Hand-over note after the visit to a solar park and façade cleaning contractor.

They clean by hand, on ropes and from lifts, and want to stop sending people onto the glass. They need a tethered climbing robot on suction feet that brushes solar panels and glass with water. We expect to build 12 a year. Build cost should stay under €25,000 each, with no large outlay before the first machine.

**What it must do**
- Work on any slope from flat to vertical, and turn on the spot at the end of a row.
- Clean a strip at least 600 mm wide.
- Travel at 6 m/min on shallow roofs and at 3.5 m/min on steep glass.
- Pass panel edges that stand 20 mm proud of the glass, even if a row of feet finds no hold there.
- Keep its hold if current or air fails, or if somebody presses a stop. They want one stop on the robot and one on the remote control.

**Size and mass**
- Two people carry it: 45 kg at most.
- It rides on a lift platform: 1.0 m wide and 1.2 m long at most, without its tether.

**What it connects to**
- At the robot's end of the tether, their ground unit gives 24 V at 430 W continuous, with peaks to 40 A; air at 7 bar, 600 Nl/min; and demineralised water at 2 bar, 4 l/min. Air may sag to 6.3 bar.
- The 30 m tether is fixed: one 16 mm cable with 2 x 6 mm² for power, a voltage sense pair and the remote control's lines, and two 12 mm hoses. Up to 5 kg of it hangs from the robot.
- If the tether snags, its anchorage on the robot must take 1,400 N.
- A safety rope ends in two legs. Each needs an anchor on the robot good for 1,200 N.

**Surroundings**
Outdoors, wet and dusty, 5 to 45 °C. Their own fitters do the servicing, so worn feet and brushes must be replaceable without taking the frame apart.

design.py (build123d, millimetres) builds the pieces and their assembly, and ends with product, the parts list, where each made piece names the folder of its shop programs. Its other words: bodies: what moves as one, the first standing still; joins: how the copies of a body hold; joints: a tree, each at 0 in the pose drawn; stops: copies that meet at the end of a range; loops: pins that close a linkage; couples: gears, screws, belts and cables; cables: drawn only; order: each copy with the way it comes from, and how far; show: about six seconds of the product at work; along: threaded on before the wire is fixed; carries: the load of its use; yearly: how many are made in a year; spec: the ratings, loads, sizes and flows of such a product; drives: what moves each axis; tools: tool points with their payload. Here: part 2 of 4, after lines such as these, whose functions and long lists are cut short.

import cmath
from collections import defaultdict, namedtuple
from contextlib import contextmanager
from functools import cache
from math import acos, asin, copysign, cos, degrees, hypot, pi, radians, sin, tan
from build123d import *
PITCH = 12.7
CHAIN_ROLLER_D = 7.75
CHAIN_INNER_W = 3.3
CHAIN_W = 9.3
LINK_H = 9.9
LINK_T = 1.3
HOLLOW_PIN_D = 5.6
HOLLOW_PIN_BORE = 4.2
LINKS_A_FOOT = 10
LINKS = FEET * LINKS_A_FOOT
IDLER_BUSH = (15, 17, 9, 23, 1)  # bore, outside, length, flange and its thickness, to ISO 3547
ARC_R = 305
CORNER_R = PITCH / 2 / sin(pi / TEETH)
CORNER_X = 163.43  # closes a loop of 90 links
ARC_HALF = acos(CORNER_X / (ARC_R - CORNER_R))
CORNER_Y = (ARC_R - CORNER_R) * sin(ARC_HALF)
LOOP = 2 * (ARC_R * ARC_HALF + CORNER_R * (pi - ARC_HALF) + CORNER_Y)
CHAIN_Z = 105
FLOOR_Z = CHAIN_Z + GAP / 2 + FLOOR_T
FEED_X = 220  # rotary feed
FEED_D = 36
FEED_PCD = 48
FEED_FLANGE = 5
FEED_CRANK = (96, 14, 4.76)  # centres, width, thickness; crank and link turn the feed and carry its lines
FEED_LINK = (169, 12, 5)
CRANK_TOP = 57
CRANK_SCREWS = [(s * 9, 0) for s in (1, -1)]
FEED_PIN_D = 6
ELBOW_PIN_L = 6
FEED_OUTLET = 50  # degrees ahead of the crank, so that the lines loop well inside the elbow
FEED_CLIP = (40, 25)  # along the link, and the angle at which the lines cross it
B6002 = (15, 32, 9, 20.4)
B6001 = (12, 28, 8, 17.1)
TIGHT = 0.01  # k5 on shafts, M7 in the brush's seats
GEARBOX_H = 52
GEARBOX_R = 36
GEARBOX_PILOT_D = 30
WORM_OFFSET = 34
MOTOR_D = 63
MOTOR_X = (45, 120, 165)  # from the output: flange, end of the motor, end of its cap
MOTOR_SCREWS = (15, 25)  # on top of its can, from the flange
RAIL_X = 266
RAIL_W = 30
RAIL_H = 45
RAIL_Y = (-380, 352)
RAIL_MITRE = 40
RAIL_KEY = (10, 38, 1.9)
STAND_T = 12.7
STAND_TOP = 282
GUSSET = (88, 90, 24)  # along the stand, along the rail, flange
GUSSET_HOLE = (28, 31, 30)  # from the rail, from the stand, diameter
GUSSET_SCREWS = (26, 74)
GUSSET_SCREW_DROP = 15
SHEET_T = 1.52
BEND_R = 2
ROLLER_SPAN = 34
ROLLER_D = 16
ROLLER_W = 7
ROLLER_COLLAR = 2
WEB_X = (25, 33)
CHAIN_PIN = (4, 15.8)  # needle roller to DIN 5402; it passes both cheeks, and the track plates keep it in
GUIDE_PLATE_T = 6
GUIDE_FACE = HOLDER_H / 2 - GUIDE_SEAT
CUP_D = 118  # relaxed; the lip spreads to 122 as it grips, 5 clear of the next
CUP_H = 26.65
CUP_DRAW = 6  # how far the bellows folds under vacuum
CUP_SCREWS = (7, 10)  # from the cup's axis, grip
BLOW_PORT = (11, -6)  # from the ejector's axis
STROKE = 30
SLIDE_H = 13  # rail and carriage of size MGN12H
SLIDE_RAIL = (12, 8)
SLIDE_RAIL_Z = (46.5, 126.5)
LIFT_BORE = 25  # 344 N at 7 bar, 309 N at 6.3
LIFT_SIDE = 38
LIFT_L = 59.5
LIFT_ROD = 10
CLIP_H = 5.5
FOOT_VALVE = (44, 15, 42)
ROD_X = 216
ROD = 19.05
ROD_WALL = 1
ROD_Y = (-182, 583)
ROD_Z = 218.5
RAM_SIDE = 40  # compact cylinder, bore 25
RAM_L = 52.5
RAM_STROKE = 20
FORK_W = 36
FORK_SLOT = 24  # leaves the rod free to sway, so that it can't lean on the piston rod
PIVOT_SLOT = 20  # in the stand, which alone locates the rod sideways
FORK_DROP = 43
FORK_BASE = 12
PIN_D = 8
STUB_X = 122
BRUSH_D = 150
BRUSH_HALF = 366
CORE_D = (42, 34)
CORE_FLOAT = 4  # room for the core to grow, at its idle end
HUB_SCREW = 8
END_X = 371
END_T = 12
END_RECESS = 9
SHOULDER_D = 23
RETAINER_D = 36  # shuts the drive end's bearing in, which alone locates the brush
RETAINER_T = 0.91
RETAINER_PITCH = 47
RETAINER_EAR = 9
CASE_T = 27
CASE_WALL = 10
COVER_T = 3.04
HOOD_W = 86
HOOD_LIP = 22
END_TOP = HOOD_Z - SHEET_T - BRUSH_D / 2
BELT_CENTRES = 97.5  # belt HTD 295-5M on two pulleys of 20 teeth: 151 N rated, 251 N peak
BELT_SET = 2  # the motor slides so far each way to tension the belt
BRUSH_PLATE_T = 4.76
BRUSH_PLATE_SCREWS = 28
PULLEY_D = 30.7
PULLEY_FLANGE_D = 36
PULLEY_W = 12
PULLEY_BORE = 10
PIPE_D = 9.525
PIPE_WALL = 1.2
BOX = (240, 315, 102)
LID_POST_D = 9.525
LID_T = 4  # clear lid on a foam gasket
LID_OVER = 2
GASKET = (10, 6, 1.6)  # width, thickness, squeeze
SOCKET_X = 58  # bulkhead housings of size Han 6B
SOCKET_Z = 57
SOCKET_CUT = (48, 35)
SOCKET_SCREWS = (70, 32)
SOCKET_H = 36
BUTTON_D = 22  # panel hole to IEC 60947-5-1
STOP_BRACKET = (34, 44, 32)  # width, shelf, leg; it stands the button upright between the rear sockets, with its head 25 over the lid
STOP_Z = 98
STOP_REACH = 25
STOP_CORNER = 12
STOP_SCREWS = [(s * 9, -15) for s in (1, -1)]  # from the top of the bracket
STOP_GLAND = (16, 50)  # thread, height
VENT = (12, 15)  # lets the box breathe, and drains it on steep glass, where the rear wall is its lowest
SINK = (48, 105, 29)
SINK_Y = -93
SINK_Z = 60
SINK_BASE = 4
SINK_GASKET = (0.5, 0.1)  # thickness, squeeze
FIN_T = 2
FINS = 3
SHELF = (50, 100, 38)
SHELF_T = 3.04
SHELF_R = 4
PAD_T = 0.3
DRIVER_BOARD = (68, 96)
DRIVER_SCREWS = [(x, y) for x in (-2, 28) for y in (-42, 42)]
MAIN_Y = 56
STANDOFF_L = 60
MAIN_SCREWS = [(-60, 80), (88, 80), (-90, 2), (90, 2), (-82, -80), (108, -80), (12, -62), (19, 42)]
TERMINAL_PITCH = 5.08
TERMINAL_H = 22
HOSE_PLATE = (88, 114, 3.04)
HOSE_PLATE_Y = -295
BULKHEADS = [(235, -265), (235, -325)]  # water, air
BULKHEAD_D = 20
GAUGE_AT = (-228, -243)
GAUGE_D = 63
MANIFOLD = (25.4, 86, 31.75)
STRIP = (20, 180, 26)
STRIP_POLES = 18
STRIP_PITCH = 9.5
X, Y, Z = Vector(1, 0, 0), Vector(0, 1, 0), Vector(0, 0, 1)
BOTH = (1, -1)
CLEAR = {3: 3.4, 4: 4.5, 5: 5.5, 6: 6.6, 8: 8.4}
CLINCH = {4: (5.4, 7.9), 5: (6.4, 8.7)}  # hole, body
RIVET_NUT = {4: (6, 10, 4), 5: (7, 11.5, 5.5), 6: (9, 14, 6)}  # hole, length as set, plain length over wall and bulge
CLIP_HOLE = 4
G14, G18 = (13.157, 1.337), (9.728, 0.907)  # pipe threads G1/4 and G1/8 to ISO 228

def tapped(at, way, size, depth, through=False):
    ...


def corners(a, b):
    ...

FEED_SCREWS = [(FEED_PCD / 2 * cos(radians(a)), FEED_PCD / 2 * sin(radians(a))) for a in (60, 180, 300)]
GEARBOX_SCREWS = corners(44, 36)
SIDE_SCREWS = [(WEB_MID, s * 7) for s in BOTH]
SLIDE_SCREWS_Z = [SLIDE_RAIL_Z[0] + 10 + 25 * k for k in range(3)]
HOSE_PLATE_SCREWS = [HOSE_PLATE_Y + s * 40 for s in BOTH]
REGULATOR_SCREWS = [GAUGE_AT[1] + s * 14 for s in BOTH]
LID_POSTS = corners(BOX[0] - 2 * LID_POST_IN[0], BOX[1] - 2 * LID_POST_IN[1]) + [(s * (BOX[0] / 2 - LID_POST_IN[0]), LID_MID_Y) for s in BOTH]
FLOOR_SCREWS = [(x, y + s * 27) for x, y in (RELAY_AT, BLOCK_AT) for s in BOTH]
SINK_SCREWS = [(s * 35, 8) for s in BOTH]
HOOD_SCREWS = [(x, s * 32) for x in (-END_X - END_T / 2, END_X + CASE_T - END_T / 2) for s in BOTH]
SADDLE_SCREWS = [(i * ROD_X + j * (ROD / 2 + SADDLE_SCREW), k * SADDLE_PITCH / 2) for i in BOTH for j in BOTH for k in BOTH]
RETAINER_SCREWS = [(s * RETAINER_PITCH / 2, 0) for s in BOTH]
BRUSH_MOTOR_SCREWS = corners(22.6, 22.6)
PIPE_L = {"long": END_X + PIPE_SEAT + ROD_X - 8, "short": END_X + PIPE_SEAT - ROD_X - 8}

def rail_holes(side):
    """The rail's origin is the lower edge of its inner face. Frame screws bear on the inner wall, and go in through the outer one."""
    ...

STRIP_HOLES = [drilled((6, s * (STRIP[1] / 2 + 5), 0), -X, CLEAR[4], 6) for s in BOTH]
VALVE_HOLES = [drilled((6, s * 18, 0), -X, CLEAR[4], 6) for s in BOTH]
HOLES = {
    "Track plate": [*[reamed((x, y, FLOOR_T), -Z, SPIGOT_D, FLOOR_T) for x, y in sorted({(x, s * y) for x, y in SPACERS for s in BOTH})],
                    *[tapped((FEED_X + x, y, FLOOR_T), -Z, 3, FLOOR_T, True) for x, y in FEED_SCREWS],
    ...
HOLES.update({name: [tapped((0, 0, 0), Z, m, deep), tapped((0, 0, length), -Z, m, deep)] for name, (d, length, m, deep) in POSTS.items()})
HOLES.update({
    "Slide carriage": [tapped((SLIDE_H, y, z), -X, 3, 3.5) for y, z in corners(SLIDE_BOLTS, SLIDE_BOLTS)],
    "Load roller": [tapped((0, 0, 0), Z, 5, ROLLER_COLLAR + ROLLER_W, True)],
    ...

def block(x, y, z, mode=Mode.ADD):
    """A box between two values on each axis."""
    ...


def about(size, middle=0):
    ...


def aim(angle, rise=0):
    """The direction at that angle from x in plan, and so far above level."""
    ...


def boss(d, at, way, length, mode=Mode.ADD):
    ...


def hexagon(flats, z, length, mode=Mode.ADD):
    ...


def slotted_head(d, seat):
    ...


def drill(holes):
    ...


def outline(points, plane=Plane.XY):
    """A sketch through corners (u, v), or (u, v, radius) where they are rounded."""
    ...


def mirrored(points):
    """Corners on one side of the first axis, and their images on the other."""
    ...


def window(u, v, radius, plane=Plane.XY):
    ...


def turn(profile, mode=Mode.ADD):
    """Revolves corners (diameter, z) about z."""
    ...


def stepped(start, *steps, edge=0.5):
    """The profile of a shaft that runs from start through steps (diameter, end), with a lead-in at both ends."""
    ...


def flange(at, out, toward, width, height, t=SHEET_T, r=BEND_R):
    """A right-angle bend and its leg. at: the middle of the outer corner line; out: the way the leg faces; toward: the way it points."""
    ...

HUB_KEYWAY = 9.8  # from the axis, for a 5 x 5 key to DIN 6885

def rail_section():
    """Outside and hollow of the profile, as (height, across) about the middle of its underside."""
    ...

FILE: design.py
def make_rail(side):
    start = Plane((side * RAIL_W / 2, RAIL_Y[0], 0), x_dir=Z, z_dir=Y)
    outside, hollow = rail_section()
    mitre = RAIL_W * tan(radians(RAIL_MITRE))
    with BuildPart() as part:
        extrude(outline(outside, start), RAIL_Y[1] - RAIL_Y[0])
        extrude(outline(hollow, start), RAIL_Y[1] - RAIL_Y[0], mode=Mode.SUBTRACT)
        extrude(outline([(0, RAIL_Y[0]), (side * RAIL_W, RAIL_Y[0] + mitre), (side * RAIL_W, RAIL_Y[1] - mitre), (0, RAIL_Y[1])]), RAIL_H, mode=Mode.INTERSECT)
        drill(rail_holes(side))
    return part.part


def make_rail_key():
    with BuildPart() as part:
        with BuildSketch():
            RectangleRounded(*RAIL_KEY[:2], 2)
            with GridLocations(0, 22, 1, 2):
                Circle(CLEAR[3] / 2, mode=Mode.SUBTRACT)
        extrude(amount=RAIL_KEY[2])
    return part.part


def make_pivot_stand():
    """Stands on the track, carries the side rail, and is the rod's pivot, about which it is built."""
    foot, top, rail, cheek = FLOOR_Z - ROD_Z, STAND_TOP - ROD_Z, RAIL_X - ROD_X, FORK_W / 2
    with BuildPart() as part:
        with BuildSketch(Plane.XZ):
            add(outline([(-26, foot), (30, foot), (30, -68, 10), (rail, -20, 10), (rail, top), (rail - 96, top, 3), (rail - 96, 40, 3), (-cheek, 22, 10), (-cheek, -66, 10), (-26, -80, 10)]))
            add(window(about(PIVOT_SLOT), about(32), 5), mode=Mode.SUBTRACT)
            add(window((cheek, rail - 8), (-16, 30), 5), mode=Mode.SUBTRACT)
            add(window((-10, 22), (-76, -25), 7), mode=Mode.SUBTRACT)
            add(window((-17, 19), (36, 57), 6), mode=Mode.SUBTRACT)
        extrude(amount=STAND_T / 2, both=True)
        drill(HOLES["Pivot stand"])
    return part.part


GUSSET_RELIEF = 8


def gusset_plan(side):
    """The flat between the bends, from the corner where rail and stand meet."""
    edge = BEND_R + SHEET_T
    return [(-side * x, y) for x, y in [(edge, GUSSET_RELIEF), (GUSSET_RELIEF, GUSSET_RELIEF), (GUSSET_RELIEF, edge), (GUSSET[0], edge), (GUSSET[0], GUSSET_RELIEF + 3), (GUSSET_RELIEF + 3, GUSSET[1]), (edge, GUSSET[1])]]


def make_gusset(side):
    with BuildPart() as part:
        extrude(outline(gusset_plan(side)), -SHEET_T)
        flange((0, (GUSSET_RELIEF + GUSSET[1]) / 2, 0), X * side, -Z, GUSSET[1] - GUSSET_RELIEF, GUSSET[2])
        flange((-side * (GUSSET_RELIEF + GUSSET[0]) / 2, 0, 0), -Y, -Z, GUSSET[0] - GUSSET_RELIEF, GUSSET[2])
        boss(GUSSET_HOLE[2], (-side * GUSSET_HOLE[0], GUSSET_HOLE[1], 0), -Z, SHEET_T, Mode.SUBTRACT)
        for along in GUSSET_SCREWS:
            boss(CLEAR[4], (0, along, -GUSSET_SCREW_DROP), X * -side, SHEET_T, Mode.SUBTRACT)
            boss(CLEAR[4], (-side * along, 0, -GUSSET_SCREW_DROP), Y, SHEET_T, Mode.SUBTRACT)
    return part.part


def make_hose_plate():
    with BuildPart() as part:
        with BuildSketch():
            add(window((RAIL_W - HOSE_PLATE[0], RAIL_W), about(HOSE_PLATE[1]), 3))
            with Locations(*[(x - RAIL_X, y - HOSE_PLATE_Y) for x, y in BULKHEADS]):
                Circle(BULKHEAD_D / 2 + 0.25, mode=Mode.SUBTRACT)
            with Locations(*[(RAIL_W / 2, y - HOSE_PLATE_Y) for y in HOSE_PLATE_SCREWS]):
                Circle(CLEAR[5] / 2, mode=Mode.SUBTRACT)
        extrude(amount=HOSE_PLATE[2])
    return part.part


def make_manifold():
    with BuildPart() as part:
        block((0, MANIFOLD[0]), about(MANIFOLD[1]), about(MANIFOLD[2]))
        drill(HOLES["Manifold"])
    return part.part


# ---------------------------------------------------------------- cleaning head
ROD_CORNER = 2
STUB_L = ROD_X - ROD / 2 - STUB_X


def make_tube(name, start, length):
    with BuildPart() as part:
        with BuildSketch(start):
            RectangleRounded(ROD, ROD, ROD_CORNER)
            RectangleRounded(ROD - 2 * ROD_WALL, ROD - 2 * ROD_WALL, ROD_CORNER - ROD_WALL, mode=Mode.SUBTRACT)
        extrude(amount=length)
        drill(HOLES[name])
    return part.part


def make_rod():
    return make_tube("Rod", Plane.ZX.offset(ROD_Y[0]), ROD_Y[1] - ROD_Y[0])


def make_rod_stub():
    return make_tube("Rod stub", Plane.YZ, STUB_L)


FORK_T = 22.225
FORK_TOP = 10


def make_lift_fork():
    """On the beam cylinder's rod; its slots let the pin follow the rod's arc"""
    with BuildPart() as part:
        block(about(FORK_W), about(FORK_T), (-FORK_DROP, FORK_TOP))
        extrude(window(about(FORK_SLOT), (FORK_BASE - FORK_DROP, 2 * FORK_TOP), 4.9, Plane.XZ), FORK_T, both=True, mode=Mode.SUBTRACT)
        with BuildSketch(Plane.YZ):
            SlotOverall(PIN_D + 2.5, PIN_D + 0.05)
        extrude(amount=FORK_W, both=True, mode=Mode.SUBTRACT)
        drill(HOLES["Lift fork"])
    return part.part


HOOD_X = (-END_X - END_T, END_X + CASE_T)


def make_hood():
    with BuildPart() as part:
        block(HOOD_X, about(HOOD_W - 2 * (BEND_R + SHEET_T)), (-SHEET_T, 0))
        for s in BOTH:
            flange((sum(HOOD_X) / 2, s * HOOD_W / 2, 0), Y * s, -Z, HOOD_X[1] - HOOD_X[0], HOOD_LIP)
        with Locations(*HOOD_SCREWS):
            Hole(CLEAR[5] / 2)
        with Locations(*SADDLE_SCREWS):
            Hole(CLINCH[5][0] / 2)
    return part.part


def end_outline():
    """Of both ends of the beam, about the brush's axis."""
    half = HOOD_W / 2 - 4
    return outline([(half, END_TOP), (-half, END_TOP), (-half, 68, 20), (-24, -26, 20), (24, -26, 20), (half, 68, 20)], Plane.YZ)


def make_end_plate():
    with BuildPart() as part:
        extrude(end_outline(), -END_T)
        extrude(window(about(42), (20, 114), 8, Plane.YZ), -END_RECESS, mode=Mode.SUBTRACT)
        boss(B6001[1] - TIGHT, (0, 0, 0), -X, B6001[2], Mode.SUBTRACT)
        boss(SHOULDER_D, (0, 0, 0), -X, END_T, Mode.SUBTRACT)
        drill(HOLES["End plate"])
    return part.part


BELT_ROOM = 39
BRUSH_MOTOR_PILOT = 20
SHAFT_SLOT_W = 14
CASE_RECESS = (about(44), (21, 72))
CASE_RECESS_DEPTH = 7


def make_belt_case():
    reach = BELT_CENTRES + BELT_SET
    with BuildPart() as part:
        extrude(end_outline(), CASE_T)
        with BuildSketch(Plane.YZ.offset(CASE_WALL)):
            with Locations((0, reach / 2)):
                SlotCenterToCenter(reach, BELT_ROOM, rotation=90)
        extrude(amount=CASE_T, mode=Mode.SUBTRACT)
        with BuildSketch(Plane.YZ):
            with Locations((0, BELT_CENTRES)):
                SlotCenterToCenter(2 * BELT_SET, SHAFT_SLOT_W, rotation=90)
        extrude(amount=CASE_WALL, mode=Mode.SUBTRACT)
        extrude(window(*CASE_RECESS, 8, Plane.YZ), CASE_RECESS_DEPTH, mode=Mode.SUBTRACT)
        boss(B6001[1] - TIGHT, (0, 0, 0), X, B6001[2], Mode.SUBTRACT)
        boss(SHOULDER_D, (0, 0, 0), X, CASE_WALL, Mode.SUBTRACT)
        drill(HOLES["Belt case"])
    return part.part


def make_bearing_retainer():
    """Holds the bearing's outer ring against the belt case's shoulder"""
    with BuildPart() as part:
        with BuildSketch(Plane.YZ) as plan:
            Circle(RETAINER_D / 2)
            SlotCenterToCenter(RETAINER_PITCH, RETAINER_EAR)
            fillet(plan.vertices().filter_by(lambda v: abs(v.X) < RETAINER_D / 2), 3)
            Circle(SHOULDER_D / 2, mode=Mode.SUBTRACT)
            with Locations(RETAINER_SCREWS):
                Circle(CLEAR[3] / 2, mode=Mode.SUBTRACT)
        extrude(amount=RETAINER_T)
    return part.part


def make_brush_motor_plate():
    """Carries the motor, and is clamped to the belt case through two slots once the belt is taut"""
    ear = BRUSH_PLATE_SCREWS + 7
    with BuildPart() as part:
        with BuildSketch(Plane.YZ):
            add(outline(mirrored([(-ear, 9, 4), (-18, 9, 2), (-18, 18, 5), (18, 18, 5), (18, 9, 2), (ear, 9, 4)])))
            Circle(BRUSH_MOTOR_PILOT / 2 + 0.1, mode=Mode.SUBTRACT)
            with GridLocations(2 * BRUSH_PLATE_SCREWS, 0, 2, 1):
                SlotCenterToCenter(2 * BELT_SET, CLEAR[5], rotation=90, mode=Mode.SUBTRACT)
        extrude(amount=BRUSH_PLATE_T)
        drill(HOLES["Brush motor plate"])
    return part.part


def make_belt_cover():
    with BuildPart() as part:
        extrude(end_outline(), COVER_T)
        drill(HOLES["Belt cover"])
    return part.part


def make_spray_pipe(which):
    with BuildPart() as part:
        boss(PIPE_D, (0, 0, 0), X, PIPE_L[which])
        boss(PIPE_D - 2 * PIPE_WALL, (0, 0, 0), X, PIPE_L[which], Mode.SUBTRACT)
        drill(HOLES[f"{which.title()} spray pipe"])
    return part.part


# ---------------------------------------------------------------- control box
BOX_RELIEF = 6
BOX_SEAM = 0.2
REAR_HOLES = [*[(0, z, thread + 0.3) for thread, z in (STOP_GLAND, VENT)], *[(x, STOP_Z + z, CLEAR[4]) for x, z in STOP_SCREWS]]


def make_control_box():
    """Folded from one blank; sealant closes its corners."""
    width, length, height = BOX
    edge = BEND_R + SHEET_T
    with BuildPart() as part:
        block(about(width - 2 * edge), about(length - 2 * BOX_RELIEF), (0, SHEET_T))
        block(about(width - 2 * BOX_RELIEF), about(length - 2 * edge), (0, SHEET_T))
        for s in BOTH:
            flange((s * width / 2, 0, 0), X * s, Z, length - 2 * BOX_RELIEF, height)
            flange((0, s * length / 2, 0), Y * s, Z, width - 2 * BOX_RELIEF, height)
            block((s * width / 2, s * (width / 2 - SHEET_T)), about(length - 2 * (SHEET_T + BOX_SEAM)), (BOX_RELIEF, height))
            block(about(width - 2 * (SHEET_T + BOX_SEAM)), (s * length / 2, s * (length / 2 - SHEET_T)), (BOX_RELIEF, height))
        for s in BOTH:
            extrude(window(about(SOCKET_CUT[0], s * SOCKET_X), about(SOCKET_CUT[1], SOCKET_Z), 2, Plane.XZ), length, both=True, mode=Mode.SUBTRACT)
        for x, z, d in REAR_HOLES:
            boss(d, (x, -length / 2, z), Y, SHEET_T, Mode.SUBTRACT)
        for y, z in SINK_SCREWS:
            boss(CLEAR[4], (-width / 2, SINK_Y + y, SINK_Z + z), X, width, Mode.SUBTRACT)
        with Locations(*FLOOR_SCREWS):
            Hole(CLEAR[4] / 2)
        with Locations(*[(x, MAIN_Y + y) for x, y in MAIN_SCREWS]):
            Hole(CLEAR[3] / 2)
        drill(HOLES["Control box"])
    return part.part


def make_corner_seal():
    """Fills the relief and the seam at a corner of the box, which lies toward +x and +y"""
    seam = SHEET_T + BOX_SEAM
    with BuildPart() as part:
        extrude(outline([(0, 0, 1.5), (BOX_RELIEF, 0), (BOX_RELIEF, BOX_RELIEF), (0, BOX_RELIEF)]), BOX_RELIEF)
        extrude(outline([(0, 0, 1.5), (seam, 0), (seam, SHEET_T), (BOX_RELIEF, SHEET_T), (SHEET_T, BOX_RELIEF), (SHEET_T, seam), (0, seam)]), BOX[2])
    return part.part


def make_lid():
    with BuildPart() as part:
        with BuildSketch():
            RectangleRounded(BOX[0] + 2 * LID_OVER, BOX[1] + 2 * LID_OVER, 4)
            with Locations(*LID_POSTS):
                Circle(CLEAR[4] / 2 + 0.25, mode=Mode.SUBTRACT)
        extrude(amount=LID_T)
    return part.part


def make_lid_gasket():
    """Soft self-adhesive foam under the lid; the rim of the box sinks into it until the lid meets the posts."""
    inside = 2 * (LID_OVER - GASKET[0])
    with BuildPart() as part:
        with BuildSketch():
            RectangleRounded(BOX[0] + 2 * LID_OVER, BOX[1] + 2 * LID_OVER, 4)
            Rectangle(BOX[0] + inside, BOX[1] + inside, mode=Mode.SUBTRACT)
            with Locations(*LID_POSTS):
                Circle(LID_POST_D / 2 + 0.25, mode=Mode.SUBTRACT)
        extrude(amount=GASKET[1])
    return part.part


FIN_PITCH = (SINK[2] - FIN_T) / (FINS - 1)


def make_heat_sink():
    depth, length, height = SINK
    with BuildPart() as part:
        extrude(outline(mirrored([(0, length / 2), (depth - 20, length / 2, 6), (depth, length / 2 - 20, 6)])), height)
        for k in range(FINS - 1):
            block((SINK_BASE, depth), about(length), (k * FIN_PITCH + FIN_T, (k + 1) * FIN_PITCH), Mode.SUBTRACT)
        drill(HOLES["Heat sink"])
    return part.part


def make_sink_gasket():
    """Heat-conducting silicone sheet between sink and wall, which seals the screws' holes."""
    with BuildPart() as part:
        with BuildSketch():
            add(window(about(SINK[1]), (0, SINK[2]), 1))
            with Locations(*SINK_SCREWS):
                Circle(CLEAR[4] / 2, mode=Mode.SUBTRACT)
        extrude(amount=SINK_GASKET[0])
    return part.part


def make_stop_bracket():
    width, shelf, leg = STOP_BRACKET
    with BuildPart() as part:
        edge = -SHELF_R - SHELF_T
        extrude(outline([(-width / 2, edge), (-width / 2, -shelf, STOP_CORNER), (width / 2, -shelf, STOP_CORNER), (width / 2, edge)]), -SHELF_T)
        flange((0, 0, 0), Y, -Z, width, leg, SHELF_T, SHELF_R)
        boss(BUTTON_D + 0.4, (0, -STOP_REACH, 0), -Z, SHELF_T, Mode.SUBTRACT)
        drill(HOLES["Stop bracket"])
    return part.part


def make_driver_shelf():
    """Carries a driver board and leads its heat through the wall into the sink"""
    with BuildPart() as part:
        block((-SHELF[0], -SHELF_R - SHELF_T), about(SHELF[1]), (0, SHELF_T))
        flange((0, 0, 0), X, Z, SHELF[1], SHELF[2], SHELF_T, SHELF_R)
        drill(HOLES["Driver shelf"])
    return part.part


def make_thermal_pad():
    with BuildPart() as part:
        block((-8, DRIVER_BOARD[0] / 2), about(DRIVER_BOARD[1]), (0, PAD_T))
        with Locations(*DRIVER_SCREWS):
            Hole(CLEAR[3] / 2)
    return part.part


# ---------------------------------------------------------------- standard parts
CAP_HEADS = {3: (5.5, 2.5), 4: (7, 3), 5: (8.5, 4), 6: (10, 5), 8: (13, 6)}  # diameter, key
BUTTON_HEADS = {3: (5.7, 2), 4: (7.6, 2.5), 5: (9.5, 3), 6: (10.5, 4)}
SUNK_HEAD = 2.24


def make_screw(kind, d, length):
    with BuildPart() as part:
        boss(d, (0, 0, 0), -Z, length)
        if kind == "Cap":
            boss(CAP_HEADS[d][0], (0, 0, 0), Z, d)
            hexagon(CAP_HEADS[d][1], d, -0.55 * d, Mode.SUBTRACT)
        elif kind == "Button":
            head, key = BUTTON_HEADS[d]
            turn([(0, 0), (head, 0), (head, 0.15 * d), (0.5 * head, 0.55 * d), (0, 0.55 * d)])
            hexagon(key, 0.55 * d, -0.35 * d, Mode.SUBTRACT)
        elif kind == "Sunk":
            turn([(0, 0), (SUNK_HEAD * d, 0), (0, -SUNK_HEAD * d / 2)])
            hexagon(BUTTON_HEADS[d][1], 0, -0.44 * d, Mode.SUBTRACT)
        elif kind == "Set":
            hexagon(d / 2, 0, -d / 2, Mode.SUBTRACT)
        else:
            hexagon(10, 0, 4)
    return part.part


def make_shoulder_screw(length):
    with BuildPart() as part:
        turn(stepped(-length - 6, (5, -length), (FEED_PIN_D - 0.02, 0), (10, 4.5), edge=0.3))
        hexagon(3, 4.5, -2.5, Mode.SUBTRACT)
    return part.part


def make_nut(d, flats, height, collar=0):
    with BuildPart() as part:
        hexagon(flats, 0, height)
        if collar:
            boss(0.9 * flats, (0, 0, height), Z, collar)
        Hole(d / 2)
    return part.part


def make_ring(bore, outside, width):
    """Washers and the rings of bearings."""
    with BuildPart() as part:
        boss(outside, (0, 0, 0), Z, width)
        Hole(bore / 2)
    return part.part


def make_idler_bush():
    bore, outside, length, flange_d, flange_t = IDLER_BUSH
    with BuildPart() as part:
        turn(stepped(flange_t - length, (outside + 0.08, 0), (flange_d, flange_t), edge=0.3))
        Hole(bore / 2)
    return part.part


def make_clinch_nut(thread):
    hole, body = CLINCH[thread]
    with BuildPart() as part:
        turn([(thread, -0.9), (hole, -0.9), (hole, 0), (body, 0), (body, 2), (thread, 2)])
    return part.part


def make_rivet_nut(thread):
    hole, length, plain = RIVET_NUT[thread]
    with BuildPart() as part:
        turn(stepped(-length, (hole + 0.04, 0), edge=0.2))
        Hole(thread / 2)
        boss(hole - 1.2, (0, 0, 0), -Z, plain, Mode.SUBTRACT)
    return part.part


def make_chain_pin():
    with BuildPart() as part:
        turn(stepped(0, CHAIN_PIN, edge=0.3))
    return part.part


def make_e_clip():
    with BuildPart() as part:
        boss(12, (0, 0, 0), Z, 0.7)
        Hole(3)
        block((0, 6), about(5.2), (0, 0.7), Mode.SUBTRACT)
    return part.part


def make_key(width, length):
    with BuildPart() as part:
        with BuildSketch(Plane.YZ):
            SlotOverall(length, width, rotation=90)
        extrude(amount=width)
    return part.part


def make_rope_eye():
    """Swivel eye nut M8, which bears its load in any direction; the swivel is drawn solid"""
    with BuildPart() as part:
        turn(stepped(0, (24, 12)))
        with Locations(Plane((0, 0, 25), z_dir=X)):
            Torus(16, 4)
        boss(8, (0, 0, 0), Z, 16, Mode.SUBTRACT)
    return part.part


TETHER_EYE = (4, 42)  # thickness, reach


def make_tether_eye():
    """Swaged on the cable grip's wire"""
    thickness, reach = TETHER_EYE
    with BuildPart() as part:
        extrude(outline([(-8, 8, 7), (8, 8, 7), (8, -6, 7), (3, -22), (-3, -22), (-8, -6, 7)]), thickness)
        boss(6.4, (0, -21, thickness / 2), -Y, reach - 21)
        Hole(3.2)
    return part.part


GRIP_L = 60
HOSE_TIE = 14  # between the two hoses


def make_cable_grip():
    """Its braid is drawn as a plain sleeve"""
    with BuildPart() as part:
        turn(stepped(0, (21, 6), (18, GRIP_L)))
        Hole(8)
    return part.part


def make_hose_tie():
    with BuildPart() as part:
        with BuildSketch():
            SlotCenterToCenter(HOSE_TIE, 14.4)
            with Locations((0, 8.5)):
                Rectangle(6, 4)
            SlotCenterToCenter(HOSE_TIE, 12, mode=Mode.SUBTRACT)
        extrude(amount=2.4, both=True)
    return part.part


# ---------------------------------------------------------------- bought units
def make_link(outer):
    """Its pins stand at x = 0 and one pitch on."""
    inside = CHAIN_INNER_W / 2 + (LINK_T + 0.1) * outer
    with BuildPart() as part:
        with BuildSketch(Plane.XY.offset(inside), Plane.XY.offset(-inside - LINK_T)):
            with Locations((PITCH / 2, 0)):
                SlotCenterToCenter(PITCH, LINK_H)
        extrude(amount=LINK_T)
        with Locations((0, 0), (PITCH, 0)):
            Cylinder(*((HOLLOW_PIN_D / 2, CHAIN_W) if outer else (CHAIN_ROLLER_D / 2, CHAIN_INNER_W)))
            Hole(HOLLOW_PIN_BORE / 2 if outer else HOLLOW_PIN_D / 2 + 0.09)
    return part.part


def make_track_roller():
    with BuildPart() as part:
        turn([(0, -GUIDE_PLATE_T), (5, -GUIDE_PLATE_T), (5, 0), (9, 0), (9, ROLLER_COLLAR), (ROLLER_D, ROLLER_COLLAR), (ROLLER_D, ROLLER_COLLAR + ROLLER_W), (0, ROLLER_COLLAR + ROLLER_W)])
        hexagon(3, ROLLER_COLLAR + ROLLER_W, -3, Mode.SUBTRACT)
    return part.part


def make_load_roller():
    with BuildPart() as part:
        turn(stepped(0, (9, ROLLER_COLLAR), (ROLLER_D, ROLLER_COLLAR + ROLLER_W), edge=0.3))
        drill(HOLES["Load roller"])
    return part.part


SLIDE_SCREW_SEAT = 3.5


def slide_section(play):
    half, height = SLIDE_RAIL[0] / 2 + play, SLIDE_RAIL[1]
    return outline(mirrored([(0, half), (height - 3 + play, half), (height - 2, half - 1 + play), (height - 1 - play, half), (height + play, half)]))


def make_slide_rail():
    with BuildPart() as part:
        extrude(slide_section(0), SLIDE_RAIL_Z[1] - SLIDE_RAIL_Z[0])
        for z in SLIDE_SCREWS_Z:
            boss(3.5, (0, 0, z - SLIDE_RAIL_Z[0]), X, SLIDE_SCREW_SEAT, Mode.SUBTRACT)
            boss(6, (SLIDE_SCREW_SEAT, 0, z - SLIDE_RAIL_Z[0]), X, SLIDE_RAIL[1], Mode.SUBTRACT)
    return part.part


def make_slide_carriage():
    with BuildPart() as part:
        block((3, SLIDE_H), about(27), about(32.4))
        block((3, SLIDE_H - 0.5), about(26), about(45.4))
        extrude(slide_section(0.03), 25, both=True, mode=Mode.SUBTRACT)
        drill(HOLES["Slide carriage"])
    return part.part


PISTON_L = 12
CYLINDER_CAP = 7
LIFT_PORTS = [(-8, 8), (8, LIFT_L - 20)]  # across, height
RAM_PORTS = (8, RAM_L - 8)


def cylinder_barrel(side, length, bore, rod, stroke):
    extrude(window(about(side), about(side), 3), length)
    boss(bore, (0, 0, CYLINDER_CAP), Z, stroke + PISTON_L, Mode.SUBTRACT)
    boss(rod + 0.1, (0, 0, CYLINDER_CAP), Z, length, Mode.SUBTRACT)


def make_lift_cylinder():
    with BuildPart() as part:
        cylinder_barrel(LIFT_SIDE, LIFT_L, LIFT_BORE, LIFT_ROD, STROKE)
        drill(HOLES["Lift cylinder"])
        for y, z in LIFT_PORTS:
            block((LIFT_SIDE / 2, LIFT_SIDE / 2 + 7), about(7, y), about(7, z))
            boss(9, (LIFT_SIDE / 2 + 8, y, z - 5), Z, 17)
    return part.part


def make_beam_cylinder():
    with BuildPart() as part:
        cylinder_barrel(RAM_SIDE, RAM_L, 25, 12, RAM_STROKE)
        for z in RAM_PORTS:
            boss(11, (0, RAM_SIDE / 2, z), Y, 14)
        block((RAM_SIDE / 2, RAM_SIDE / 2 + 6), about(6), (20, 46))
        drill(HOLES["Beam cylinder"])
    return part.part


def make_piston(name, bore, rod, length):
    """The rod's end is z = 0."""
    with BuildPart() as part:
        boss(rod, (0, 0, 0), -Z, length)
        boss(bore - 0.1, (0, 0, -length), Z, PISTON_L)
        drill(HOLES[name])
    return part.part


def make_cup_plate():
    """Two sealing screws hold and clock it from below, so that a cup is changed with the leg in place."""
    apart, grip = CUP_SCREWS
    with BuildPart() as part:
        turn([(0, 10), (104, 10), (104, 12), (96, 12), (22, 14), (0, 14)])
        with BuildSketch(Plane.XY.offset(12)):
            SlotCenterToCenter(2 * apart, 15)
        extrude(amount=CUP_H - 12)
        for h in HOLES["Cup plate"]:
            boss(h.d + 6, h.at, -Z, 9)
        for s in BOTH:
            boss(CLEAR[5], (s * apart, 0, CUP_H), -Z, grip, Mode.SUBTRACT)
            boss(10, (s * apart, 0, 0), Z, CUP_H - grip, Mode.SUBTRACT)
        drill(HOLES["Cup plate"])
    return part.part


def make_cup_seal():
    """Drawn relaxed. Vacuum folds its bellows down onto the cleats. That presses the brush's bristles on, and lets the next cup reach as far below the plane."""
    with BuildPart() as part:
        turn([(CUP_D, 0), (CUP_D, 1), (110, 4), (115, 7), (115, 8), (109, 10), (109, 14), (100, 14), (100, 12), (104, 12), (104, 10), (96, 10), (96, 8.5), (108, 8.5), (112, 7.4), (106.5, 4), (CUP_D - 3, 0)])
        with BuildSketch(Plane.XY.offset(CUP_DRAW)):
            with PolarLocations(49.4, 16):
                Rectangle(2.4, 8)
        extrude(amount=8.5 - CUP_DRAW)
    return part.part


EJECTOR_H = 42
SWITCH_H = 30


def make_ejector():
    """The middle port drives the nozzle. The one beside it blows in behind the holding valve, and nothing else frees the cup."""
    with BuildPart() as part:
        turn(stepped(-8, (G14[0], 0), (16, EJECTOR_H - 8), (10, EJECTOR_H)))
        hexagon(17, 0, 6)
        boss(7, (0, 0, 26), Vector(BLOW_PORT), Vector(BLOW_PORT).length)
        boss(8, (*BLOW_PORT, 21), Z, EJECTOR_H - 21)
        Hole(2)
        boss(4, (*BLOW_PORT, 24), Z, EJECTOR_H, Mode.SUBTRACT)
        boss(2.5, (0, 0, 26), Vector(BLOW_PORT), Vector(BLOW_PORT).length, Mode.SUBTRACT)
    return part.part


def make_pressure_switch():
    """For the vacuum in each cup, and for the supply in the manifold."""
    with BuildPart() as part:
        turn(stepped(-7, (G18[0], 0), (13, SWITCH_H - 6), (8, SWITCH_H)))
        hexagon(14, 0, 5)
    return part.part


FEED_BUS_Z = CHAIN_Z - GUIDE_FACE - GUIDE_PLATE_T - CLIP_H  # the feed's bus runs level over its hose, between the arms and the lower guide plates
FEED_HOSE_Z = FEED_BUS_Z - 5.1
VALVE_DROP = 29
VALVE_STEMS = [((6.5, 8.5), 12, (-44.5, 39)), ((22, 7.5), 8.5, (0, 23.5)), ((33, 7.5), 8.5, (0, 23.5))]  # place, diameter, ends
VALVE_PORTS = {  # root, way, length and diameter
    "ring in": ((*VALVE_STEMS[0][0], -36), aim(40, -35), 12, 11),
    "ring out": ((*VALVE_STEMS[0][0], 33), aim(225), 6.5, 11),
    "feed": ((*VALVE_STEMS[0][0], FEED_HOSE_Z - CHAIN_Z), aim(210), 7.5, 9.5),
    "nozzle": ((*VALVE_STEMS[1][0], 19), aim(-45), 7, 7.5),
    "blow-off": ((*VALVE_STEMS[2][0], 19), aim(-35), 7, 7.5),
    "lift": ((FOOT_VALVE[0], FOOT_VALVE[1] / 2, -8), X, 4, 7.5),
    "lower": ((FOOT_VALVE[0], FOOT_VALVE[1] / 2, -16.5), X, 4, 7.5),
    "lead": ((-2.5, 11, -19.5), -Y, 8, 7),
}


def make_foot_valve():
    """Three valves on one base, with push-in ports: the ring line comes in below and goes on above, and the feed's port closes itself where it isn't used."""
    length, width, height = FOOT_VALVE
    with BuildPart() as part:
        extrude(window((0, length), (0, width), 1.5, Plane.XY.offset(-VALVE_DROP)), height)
        for at, d, (low, high) in VALVE_STEMS:
            boss(d, (*at, low), Z, high - low)
        for at, way, reach, d in VALVE_PORTS.values():
            boss(d, at, way, reach)
        for x, z in SIDE_SCREWS:
            boss(CLEAR[3], (x - WEB_X[0], 0, z), Y, width, Mode.SUBTRACT)
    return part.part


def make_clip(bore, height, stem):
    """A tie on a barbed stem; the line runs along y."""
    with BuildPart() as part:
        turn(stepped(-stem, (CLIP_HOLE + 0.04, 0), (7, 1), edge=0.3))
        boss(3, (0, 0, 0), Z, height)
        boss(bore + 2, (0, -2, height), Y, 4)
        boss(bore, (0, -2, height), Y, 4, Mode.SUBTRACT)
    return part.part


FEED_DEPTH = 28
FEED_FLAT = 13


def make_feed_stator():
    with BuildPart() as part:
        turn(stepped(-FEED_DEPTH, (FEED_D, 0), (FEED_PCD + 10, FEED_FLANGE), (28, 24)))
        boss(12.1, (0, 0, -FEED_DEPTH), Z, 30, Mode.SUBTRACT)
        boss(20.1, (0, 0, -14.05), Z, 6.1, Mode.SUBTRACT)
        with Locations(*FEED_SCREWS):
            Hole(CLEAR[3] / 2)
    return part.part


def make_feed_rotor():
    with BuildPart() as part:
        turn(stepped(CRANK_TOP - FLOOR_Z, (FEED_D - 2, -FEED_DEPTH - 0.5), (12, -14), (20, -8), (12, 0)))
        with Locations(Rot(0, 0, FEED_OUTLET)):
            block((FEED_FLAT, FEED_D), about(FEED_D), about(16, (FEED_HOSE_Z + FEED_BUS_Z) / 2 - FLOOR_Z), Mode.SUBTRACT)
        drill(HOLES["Feed rotor"])
    return part.part

def make_gearbox():
    """The output is the z axis, the mounting face z = 0, and the motor points to -x."""
    with BuildPart() as part:
        with BuildSketch():
            Circle(GEARBOX_R)
            add(outline([(-GEARBOX_R, 0), (-GEARBOX_R, -56, 6), (GEARBOX_R, -56, 6), (GEARBOX_R, 0)]))
        extrude(amount=GEARBOX_H - 2)
        for x in (-20, 0, 20):
            extrude(window(about(14, x), (-50, -28), 3, Plane.XY.offset(GEARBOX_H - 6)), 4, mode=Mode.SUBTRACT)
        boss(40, (0, 0, 0), Z, GEARBOX_H)
        boss(GEARBOX_PILOT_D, (0, 0, 0), -Z, 2)
        boss(48, (-GEARBOX_R + 6, -WORM_OFFSET, GEARBOX_H / 2), -X, MOTOR_X[0] - GEARBOX_R + 6)
        boss(26, (GEARBOX_R, -WORM_OFFSET, GEARBOX_H / 2), X, 3)
        boss(25.1, (0, 0, -2), Z, 46, Mode.SUBTRACT)
        boss(44.2, (0, 0, 19.95), Z, 12.1, Mode.SUBTRACT)
        with Locations(*[(x, y, GEARBOX_H) for x, y in GEARBOX_SCREWS]):
            CounterBoreHole(CLEAR[5] / 2, 4.75, 8)
    return part.part


def make_gearbox_output():
    with BuildPart() as part:
        turn(stepped(-1, (25, 20), (44, 32), (25, 43)))
        Hole(B6002[0] / 2 + 0.01)
        block((0, HUB_KEYWAY), about(5), (-1, 44), Mode.SUBTRACT)
    return part.part


def make_drive_motor():
    length = MOTOR_X[1] - MOTOR_X[0]
    with BuildPart() as part:
        turn(stepped(0, (MOTOR_D, 8), (MOTOR_D - 1, 9), (MOTOR_D, length - 14), (MOTOR_D - 1, length - 13), (MOTOR_D, length), edge=1))
        for z in MOTOR_SCREWS:
            slotted_head(7, Plane((0, MOTOR_D / 2 - 0.5, z), z_dir=Y))
    return part.part


MOTOR_GLAND = 44


def make_encoder_cap():
    length = MOTOR_X[2] - MOTOR_X[1]
    with BuildPart() as part:
        turn([(0, 0), (MOTOR_D, 0), (MOTOR_D - 3, length), (0, length)])
        fillet(part.edges().sort_by(Axis.Z)[-1], 4)
        boss(20, (0, 0, length / 2), Y, MOTOR_GLAND + 10)
        boss(18, (0, MOTOR_GLAND, length / 2), X, 18)
    return part.part


def make_index_sensor():
    with BuildPart() as part:
        turn(stepped(-16.5, (8, 16), (6, 24)))
        hexagon(13, 0, 4)
    return part.part


BRUSH_MOTOR_L = 135


def make_brush_motor():
    """Its flange is z = 0"""
    with BuildPart() as part:
        turn(stepped(-BRUSH_MOTOR_L, (40, -48), (39, -47), (40, 0), (BRUSH_MOTOR_PILOT - 0.05, 2)))
        boss(12.1, (0, 0, 2), -Z, 22, Mode.SUBTRACT)
        boss(16.1, (0, 0, -20.05), Z, 5.1, Mode.SUBTRACT)
        drill(HOLES["Brush motor"])
    return part.part


HOLES["Brush motor"] = [tapped((x, y, 0), -Z, 3, 8) for x, y in BRUSH_MOTOR_SCREWS]
MOTOR_SEAT = BRUSH_PLATE_T + CASE_WALL + 1
HOLES["Brush motor shaft"] = [tapped((0, 0, MOTOR_SEAT + PULLEY_W - 0.5), -Z, 4, 8)]


def make_brush_motor_shaft():
    with BuildPart() as part:
        turn(stepped(-20, (16, -15), (12, MOTOR_SEAT), (PULLEY_BORE - 0.03, MOTOR_SEAT + PULLEY_W - 0.5)))
        block((3, 6.2), about(3), about(8, MOTOR_SEAT + 5.7))
        drill(HOLES["Brush motor shaft"])
    return part.part


def make_pulley():
    """Its teeth are left plain, like the belt's"""
    with BuildPart() as part:
        turn(stepped(0, (PULLEY_FLANGE_D, 1), (PULLEY_D, PULLEY_W - 1), (PULLEY_FLANGE_D, PULLEY_W), edge=0.3))
        Hole(PULLEY_BORE / 2)
        block((0, 6.4), about(3), (0, PULLEY_W), Mode.SUBTRACT)
    return part.part


def make_belt():
    with BuildPart() as part:
        with BuildSketch(Plane.YZ):
            SlotCenterToCenter(BELT_CENTRES, PULLEY_D + 4, rotation=90)
            SlotCenterToCenter(BELT_CENTRES, PULLEY_D, rotation=90, mode=Mode.SUBTRACT)
        extrude(amount=4.5, both=True)
    return part.part


def make_brush():
    """Nylon tufts on a tube core, along z, screwed to the drive hub and sliding on the idle hub; each row is one strip"""
    with BuildPart() as part:
        with BuildSketch():
            with PolarLocations(0, 30):
                Polygon((18, -1), (BRUSH_D / 2, -6.5), (BRUSH_D / 2, 6.5), (18, 1), align=None)
        extrude(amount=BRUSH_HALF, both=True)
        turn(mirrored([(0, BRUSH_HALF - 18), (BRUSH_D - 0.1, BRUSH_HALF - 13)]), Mode.INTERSECT)
        boss(CORE_D[0], (0, 0, BRUSH_HALF), -Z, 2 * BRUSH_HALF - CORE_FLOAT)
        Hole(CORE_D[1] / 2)
        boss(CLEAR[4], (0, 0, BRUSH_HALF - HUB_SCREW), X, CORE_D[0], Mode.SUBTRACT)
        boss(9, (CORE_D[0] / 2 - 0.6, 0, BRUSH_HALF - HUB_SCREW), X, 2, Mode.SUBTRACT)
        with BuildSketch(Plane.YZ):
            with Locations((0, -BRUSH_HALF)):
                SlotCenterToCenter(2 * (HUB_SCREW + CORE_FLOAT), CAP_HEADS[4][0] + 0.4, rotation=90)
        extrude(amount=CORE_D[0] / 2, mode=Mode.SUBTRACT)
    return part.part


def make_spray_tee():
    with BuildPart() as part:
        boss(17, (-24, 0, 0), X, 48)
        boss(15, (0, 0, 0), -Y, 22)
        boss(7, (-24, 0, 0), X, 48, Mode.SUBTRACT)
        boss(6, (0, 0, 0), -Y, 22, Mode.SUBTRACT)
        boss(8, (0, -8, 0), -Y, 14, Mode.SUBTRACT)
        for s in BOTH:
            boss(PIPE_D, (s * 8, 0, 0), X * s, 16, Mode.SUBTRACT)
    return part.part


ELBOW_Z = 24


def make_elbow(thread, length, flats, tube):
    """A swivel push-in elbow whose mouth faces +x."""
    with BuildPart() as part:
        turn(stepped(-length, (thread, 0), (tube + 8, ELBOW_Z + tube)))
        hexagon(flats, 0, 6)
        boss(tube + 6, (0, 0, ELBOW_Z), X, 24)
        boss(tube - 3, (0, 0, -length), Z, length + ELBOW_Z + 5, Mode.SUBTRACT)
        boss(tube - 4, (0, 0, ELBOW_Z), X, 24, Mode.SUBTRACT)
    return part.part


def make_push_in():
    with BuildPart() as part:
        turn(stepped(-6, (G18[0], 0), (12, 18)))
        hexagon(13, 0, 8)
        Hole(2.5)
    return part.part


def make_blanking_plug():
    with BuildPart() as part:
        turn(stepped(-6, (G18[0], 0), (14, 3)))
        hexagon(5, 3, -4, Mode.SUBTRACT)
    return part.part


COUPLING_L = 50


def make_coupling(d):
    with BuildPart() as part:
        turn(stepped(0, (d - 4, 12), (d, 34), (d - 3, 38), (d, COUPLING_L)))
    return part.part


def make_y_connector():
    with BuildPart() as part:
        boss(14, (-22, 0, 0), X, 20)
        with BuildSketch(Plane.YZ.offset(-4)):
            SlotCenterToCenter(14, 15)
        extrude(amount=10)
        for s in BOTH:
            boss(13, (6, s * 7, 0), X, 16)
            boss(6, (-2, s * 7, 0), X, 24, Mode.SUBTRACT)
        boss(8, (-22, 0, 0), X, 22, Mode.SUBTRACT)
        block((-2, 2), about(14), about(4), Mode.SUBTRACT)
    return part.part


def make_regulator():
    """Its gauge port is the origin; its own bracket reaches under the left rail."""
    reach = -RAIL_X - RAIL_W / 2 - GAUGE_AT[0]
    with BuildPart() as part:
        extrude(window(about(44), about(44), 6), -44)
        block((reach - 10, 0), about(42), (-3, 0))
        boss(34, (0, 22, -22), Y, 30)
        boss(17, (0, -22, -22), -Y, 10)
        boss(17, (0, 0, -44), -Z, 10)
        with Locations(*[(reach, y - GAUGE_AT[1]) for y in REGULATOR_SCREWS]):
            Hole(CLEAR[5] / 2)
        drill(HOLES["Regulator"])
    return part.part


DIAL_Z = 34


def make_gauge():
    with BuildPart() as part:
        turn(stepped(-10, (G14[0], 12), (GAUGE_D + 4, DIAL_Z + 5), edge=1))
        hexagon(14, 0, 12)
        boss(GAUGE_D - 5, (0, 0, DIAL_Z), Z, 5, Mode.SUBTRACT)
    return part.part


def make_gauge_dial():
    with BuildPart() as part:
        boss(GAUGE_D - 5, (0, 0, 0), Z, 1)
        with BuildSketch(Plane.XY.offset(0.7)):
            with PolarLocations(23, 21, -45, 270, endpoint=True):
                Rectangle(5, 0.8)
        extrude(amount=0.3, mode=Mode.SUBTRACT)
        boss(2, (0, 0, 1), Z, 2)
    return part.part


def make_gauge_hand():
    with BuildPart() as part:
        extrude(outline(mirrored([(-9, 1.6), (22, 0.4)])), 1)
        boss(6, (0, 0, 0), Z, 2)
        Hole(1)
    return part.part


def make_beam_valve():
    """Lies along the rail, on x = 0, with its coil at one end."""
    with BuildPart() as part:
        extrude(window((-25, 38), about(30), 3, Plane.YZ), 18)
        extrude(window((-40, -25), about(26), 4, Plane.YZ), 14)
        block((2, 12), (-38, -27), (-27, -13))
        for h in VALVE_HOLES:
            boss(8, h.at, X, 12, Mode.SUBTRACT)
        drill(VALVE_HOLES)
    return part.part


def make_water_valve():
    """Its foot lies on x = 0."""
    with BuildPart() as part:
        extrude(window(about(46), about(24), 3, Plane.YZ), 6)
        extrude(window(about(26), about(30), 3, Plane.YZ), 20)
        extrude(window(about(28), about(30), 5, Plane.YZ.offset(20)), 26)
        block((24, 42), about(18), (-27, -15))
        drill(VALVE_HOLES)
    return part.part


def make_terminal_strip():
    depth, length, height = STRIP
    with BuildPart() as part:
        block((0, depth), about(length), about(height))
        block((0, 6), about(length + 20), about(12))
        with BuildSketch(Plane.YZ.offset(depth)):
            with GridLocations(STRIP_PITCH, 12, STRIP_POLES, 2):
                Rectangle(6, 6)
        extrude(amount=-5, mode=Mode.SUBTRACT)
        for pole in range(STRIP_POLES):
            slotted_head(5.5, Plane((depth - 4, STRIP_PITCH * (pole - (STRIP_POLES - 1) / 2), height / 2)))
        drill(STRIP_HOLES)
    return part.part


def make_socket():
    """Bulkhead housing with its insert and locking lever; the panel is z = 0."""
    with BuildPart() as part:
        extrude(window(about(80), about(43), 4), 4)
        extrude(window(about(61), about(43), 5), SOCKET_H)
        extrude(window(about(52), about(35), 3), SOCKET_H + 5)
        block(about(44), about(27), (-12, 0))
        block(about(60), (21.5, 25), (14, 26))
        with Locations(*corners(*SOCKET_SCREWS)):
            Hole(CLEAR[4] / 2)
    return part.part


HOOD_H = 44
GLAND_L = 24
TWIN_GLANDS = [(-13, 24), (15, 20)]  # M20 and M16


def make_plug(height, glands=()):
    """glands: the place and the width across flats of each."""
    with BuildPart() as part:
        extrude(window(about(64), about(43), 5), height)
        fillet(part.edges().group_by(Axis.Z)[-1], 2)
        extrude(window(about(52), about(35), 3), 5, mode=Mode.SUBTRACT)
        for x, flats in glands:
            with BuildSketch(Plane((x, 0, height))):
                RegularPolygon(flats / 2, 6, major_radius=False)
            extrude(amount=6)
            boss(flats - 2, (x, 0, height), Z, GLAND_L)
        if glands:
            fillet(part.edges().group_by(Axis.Z)[-1], 3)
    return part.part


BUTTON_LEAD = (0, -10, -19)


def make_stop_button():
    with BuildPart() as part:
        turn(stepped(-24, (18, -10), (BUTTON_D, 0), (29, 10), (20, 24)))
        revolve(outline([(0, 23), (15, 23), (15, 38, 7), (0, 38)], Plane.XZ), Axis.Z)
        boss(7, BUTTON_LEAD, Y, 4)
    return part.part


GLAND_H = 24


def make_gland():
    """Drawn closed on its lead."""
    with BuildPart() as part:
        turn(stepped(-8, (STOP_GLAND[0], 0), (15, 6)))
        revolve(outline([(0, 5), (9, 5), (9, GLAND_H, 5), (0, GLAND_H)], Plane.XZ), Axis.Z)
        for z, height in ((0, 3.5), (7, 10)):
            hexagon(19, z, height)
        Hole(2)
        boss(10, (0, 0, 0), -Z, 8, Mode.SUBTRACT)
    return part.part


def make_vent():
    """The membrane under its cap is left out"""
    with BuildPart() as part:
        turn(stepped(-8, (VENT[0], 0), (15, 9)))
        hexagon(16, 0, 3.5)
        boss(6, (0, 0, -8), Z, 15.5, Mode.SUBTRACT)
        boss(2.5, (0, -8, 5.5), Y, 16, Mode.SUBTRACT)
    return part.part


def make_standoff():
    with BuildPart() as part:
        hexagon(5.5, 0, STANDOFF_L)
        boss(3, (0, 0, 0), -Z, 6)
        drill(HOLES["Standoff"])
    return part.part


def make_terminal(poles):
    """Board header with its keyed screw plug."""
    with BuildPart() as part:
        block(about(poles * TERMINAL_PITCH + 2), about(8.6), (0, 10))
        block(about(poles * TERMINAL_PITCH), about(12), (10, TERMINAL_H))
        with BuildSketch(Plane.XY.offset(TERMINAL_H)):
            with GridLocations(TERMINAL_PITCH, 0, poles, 1):
                Rectangle(3, 3.4)
        extrude(amount=-3, mode=Mode.SUBTRACT)
    return part.part


def make_converter():
    with BuildPart() as part:
        extrude(window(about(31.8), about(20.3), 1.5), 10.2)
    return part.part


SWITCHGEAR_H = 52


def make_switchgear(width, terminals):
    """The stop relay and the distribution block: a case on a foot with two screw holes, and terminals on top."""
    with BuildPart() as part:
        extrude(window(about(width), about(44), 2), SWITCHGEAR_H)
        extrude(window(about(14), about(64), 3), 4)
        with BuildSketch(Plane.XY.offset(SWITCHGEAR_H)):
            with Locations(*terminals.values()):
                Circle(2.2)
        extrude(amount=-3, mode=Mode.SUBTRACT)
        with GridLocations(0, 54, 1, 2):
            Hole(CLEAR[4] / 2)
    return part.part


# ---------------------------------------------------------------- the chain on its track
# Points in a track's plane are complex numbers. The left chain's line is the right one's turned half round.
SIDES = {"right": 1, "left": -1}
LEAD = {1: ROLLER_SPAN / 2, -1: 200}  # where the first foot's chain pin stands, along the loop from the middle of the arc
HOLDER_SWING = (-51, 2)  # against its link, between the corners and the straight
GRIP_Y = 204  # feet on a straight are down within this distance of its middle, so that three a side always stand
GRIP_ANGLE = 44  # and those on an arc within this angle, so that a new cup has 87 mm of chain to grip before the old one lifts


def track_point(s):
    s = (s + LOOP / 2) % LOOP - LOOP / 2
    past = abs(s) - ARC_R * ARC_HALF
    if past < 0:
        point = cmath.rect(ARC_R, abs(s) / ARC_R)
    elif past < CORNER_R * (pi - ARC_HALF):
        point = complex(CORNER_X, CORNER_Y) + cmath.rect(CORNER_R, ARC_HALF + past / CORNER_R)
    else:
        point = complex(CORNER_X - CORNER_R, LOOP / 2 - abs(s))
    return point if s >= 0 else point.conjugate()


def chord(s, length):
    """The place on the loop at a straight distance from s."""
    t = s + length
    while abs(short := abs(length) - abs(track_point(t) - track_point(s))) > 1e-6:
        t += copysign(1, length) * short
    return t


def heading(way):
    return degrees(cmath.phase(way))


def foot_pose(side, s):
    """Point and angle of the foot whose chain pin stands at s."""
    a, b = side * track_point(s), side * track_point(chord(s, -ROLLER_SPAN))
    return (a + b) / 2, heading(a - b) - 90


def lay_chain(side):
    """Where the pins stand along the loop; their play takes up the last hundredths, so that the chain closes."""
    pitch = PITCH
    for _ in range(3):
        along = [LEAD[side]]
        for _ in range(LINKS):
            along.append(chord(along[-1], pitch))
        pitch -= (along.pop() - along[0] - LOOP) / LINKS
    return along


PINS_ALONG = {side: lay_chain(side) for side in BOTH}


def pin_along(side, k):
    laps, k = divmod(k, LINKS)
    return PINS_ALONG[side][k] + laps * LOOP


def chain_pose(side, run=0):
    """Point and angle of each link and each foot, once the chain has run on by so many links."""
    along = [pin_along(side, run + k) for k in range(LINKS + 1)]
    pins = [side * track_point(s) for s in along]
    return [(a, heading(b - a)) for a, b in zip(pins, pins[1:])], [foot_pose(side, s) for s in along[:LINKS:LINKS_A_FOOT]]


def wrapped(angle):
    return (angle + 180) % 360 - 180


def feed_pose(side, run=0):
    """Angles of the feed's crank, of its link and of the first foot, which draws them round once a lap."""
    s = pin_along(side, run)
    at, angle = foot_pose(side, s)
    reach, mean, crank, link = at - side * FEED_X, 360 * s / LOOP + 90 - 90 * side, FEED_CRANK[0], FEED_LINK[0]
    bearing = mean + wrapped(heading(reach) - mean)
    corner = lambda beside, opposite: degrees(acos((beside ** 2 + abs(reach) ** 2 - opposite ** 2) / (2 * beside * abs(reach))))
    return bearing + corner(crank, link), bearing - corner(link, crank), bearing + wrapped(angle - bearing)


def foot_lift(point, turning=False):
    """How far the foot at that point is lifted: the straights grip for travel, the arcs for turning."""
    x, y = abs(point.real), abs(point.imag)
    if turning != (x > CORNER_X):
        return STROKE
    beyond = radians(heading(complex(x, y)) - GRIP_ANGLE) * ARC_R if turning else y - GRIP_Y
    return STROKE * min(max(beyond / (2 * PITCH), 0), 1)


# ---------------------------------------------------------------- places, bodies, joints and order of assembly
PLACES, BODIES, ORDER, JOINS, JOINTS, DRIVES = defaultdict(list), defaultdict(list, frame=[]), [], [], [], []
CHAIN_ENDS = []
benches = [ORDER]
FLIP = Rot(180, 0, 0)


def point(place, *at):
    return [round(v, 4) for v in (place * Pos(*at)).position]


def direction(place, way):
    return [round(v, 6) for v in (place * Pos(Vector(way).normalized())).position - place.position]


def facing(at, way, across=None):
    """A place whose z axis points that way."""
    return Plane(at, x_dir=across, z_dir=way).location


def copy_of(piece, place, body):
    PLACES[piece].append(place)
    BODIES[body].append(f"{piece}-{len(PLACES[piece])}")
    return BODIES[body][-1]


def fit_unit(parts, way, travel=60):
    """One step for the parts (piece, place, body) of a bought unit; way is in the first part's own axes."""
    names = [copy_of(*p) for p in parts]
    benches[-1].append({"put": names, **({"from": direction(parts[0][1], way), "travel": travel} if benches[-1] else {})})
    return names


def fit(piece, places, body="frame", way=Z, travel=60, join=None):
    """One step for one copy, or for several that come from the same side; join is (the other copy, how)."""
    names = fit_unit([(piece, p, body) for p in (places if isinstance(places, list) else [places])], way, travel)
    JOINS.extend([name, *join] for name in names if join)
    return names[0]


@contextmanager
def group(name, way, travel):
    """What is fitted inside is built aside, and then comes in as one."""
    benches.append([])
    yield
    steps = benches.pop()
    benches[-1] += [{"group": name, "steps": steps}, {"put": ["@" + name], **({"from": list(way), "travel": travel} if benches[-1] else {})}]


def joint(name, kind, on, moves, at, axis, **more):
    JOINTS.append({"name": name, "type": kind, "on": on, "moves": moves, "at": list(at), "axis": list(axis), **more})


def heads(place, holes, d=0):
    """Places of the screws in these holes; those of diameter d sink into their countersinks."""
    return [place * facing(h.at + h.way * (h.sink - SUNK_HEAD * d) / 2, -h.way) for h in holes]


def fit_bearing(size, place, fixed, turning, pressed_into=None):
    outer, inner = fit_unit([(f"Bearing {size} outer ring", place, fixed), (f"Bearing {size} inner ring", place, turning)], Z)
    if pressed_into:
        JOINS.append([outer, pressed_into, "press"])
    return inner


Foot = namedtuple("Foot", "name place lift holder leg")
FEET_OF = {side: [Foot(f"{hand} foot {k}", Location((p.real, p.imag, CHAIN_Z), angle), foot_lift(p), f"{hand} holder {k}", f"{hand} leg {k}") for k, (p, angle) in enumerate(chain_pose(side)[1], 1)]
           for hand, side in SIDES.items()}


def fit_chain(hand, side):
    """Each link is a body. The chain hangs both ways on the first foot's holder and closes opposite it; the other holders hang on the chain."""
    links, feet = chain_pose(side)
    body = [f"{hand} link {k + 1}" for k in range(LINKS)]
    pin = [(p.real, p.imag, CHAIN_Z) for p, angle in links]
    benches[-1].append({"put": [copy_of("Inner link" if k % 2 else "Outer link", Location(pin[k], links[k][1]), body[k]) for k in range(LINKS)], "in_place": "wound"})
    first, *others = FEET_OF[side]
    limp = {"range": [-60, 60], "limp": True}
    lean = [round((foot[1] - link[1] + 270) % 360 - 180) for foot, link in zip(feet, links[::LINKS_A_FOOT])]
    joint(body[0], "hinge", first.holder, body[0], pin[0], Z, range=[lean[0] - end for end in reversed(HOLDER_SWING)], limp=True)
    for k in range(1, LINKS // 2):
        joint(body[k], "hinge", body[k - 1], body[k], pin[k], Z, **limp)
    for k in range(-1, -LINKS // 2 - 1, -1):
        joint(body[k], "hinge", body[k + 1], body[k], pin[k + 1], Z, **limp)
    CHAIN_ENDS.append({"between": body[LINKS // 2 - 1:LINKS // 2 + 1], "at": list(pin[LINKS // 2]), "axis": list(Z)})
    for k, foot in enumerate(others, 1):
        joint(foot.holder, "hinge", body[k * LINKS_A_FOOT], foot.holder, pin[k * LINKS_A_FOOT], Z, range=[end - lean[k] for end in HOLDER_SWING], limp=True)


def fit_feed_arms(hand, side):
    """The first foot draws the link, and the link the crank under the rotary feed, so the lines pull nothing."""
    feed, arm, first = f"{hand} feed", f"{hand} feed link", FEET_OF[side][0]
    start, lap = feed_pose(side), [feed_pose(side, k) for k in range(LINKS)]
    hub = Location((side * FEED_X, 0, CRANK_TOP), start[0])
    elbow = Location(point(hub, FEED_CRANK[0], 0, 0), start[1])
    with group(f"{hand} feed arms", -Z, 60):
        fit("Feed crank", hub * Pos(0, 0, -FEED_CRANK[2]), feed)
        link = fit("Feed link", elbow * Pos(0, 0, 0.1), arm)
        fit("Elbow pin", elbow * Pos(0, 0, ELBOW_PIN_L), feed)
        fit("Line clip", elbow * Location((FEED_CLIP[0], 0, FEED_LINK[2] + 0.1), FEED_CLIP[1] - 90), arm, join=(link, "press"))
    fit("Button screw M4x10", [hub * Pos(x, y, -FEED_CRANK[2]) * FLIP for x, y in CRANK_SCREWS], feed)
    fit("Drag pin", first.place * Pos(0, 0, CRANK_TOP - CHAIN_Z) * FLIP, first.holder)
    joint(feed, "hinge", "frame", feed, hub.position, Z, range=[-360, 360], limp=True)  # it follows the chain without end; this is a lap each way
    for k, (on, moves, at) in enumerate(((feed, arm, elbow.position), (arm, first.holder, point(first.place, 0, 0, CRANK_TOP - CHAIN_Z)))):
        swing = [pose[k + 1] - pose[k] - start[k + 1] + start[k] for pose in lap]
        joint(moves, "hinge", on, moves, at, Z, range=[round(min(swing)) - 1, round(max(swing)) + 1], limp=True)
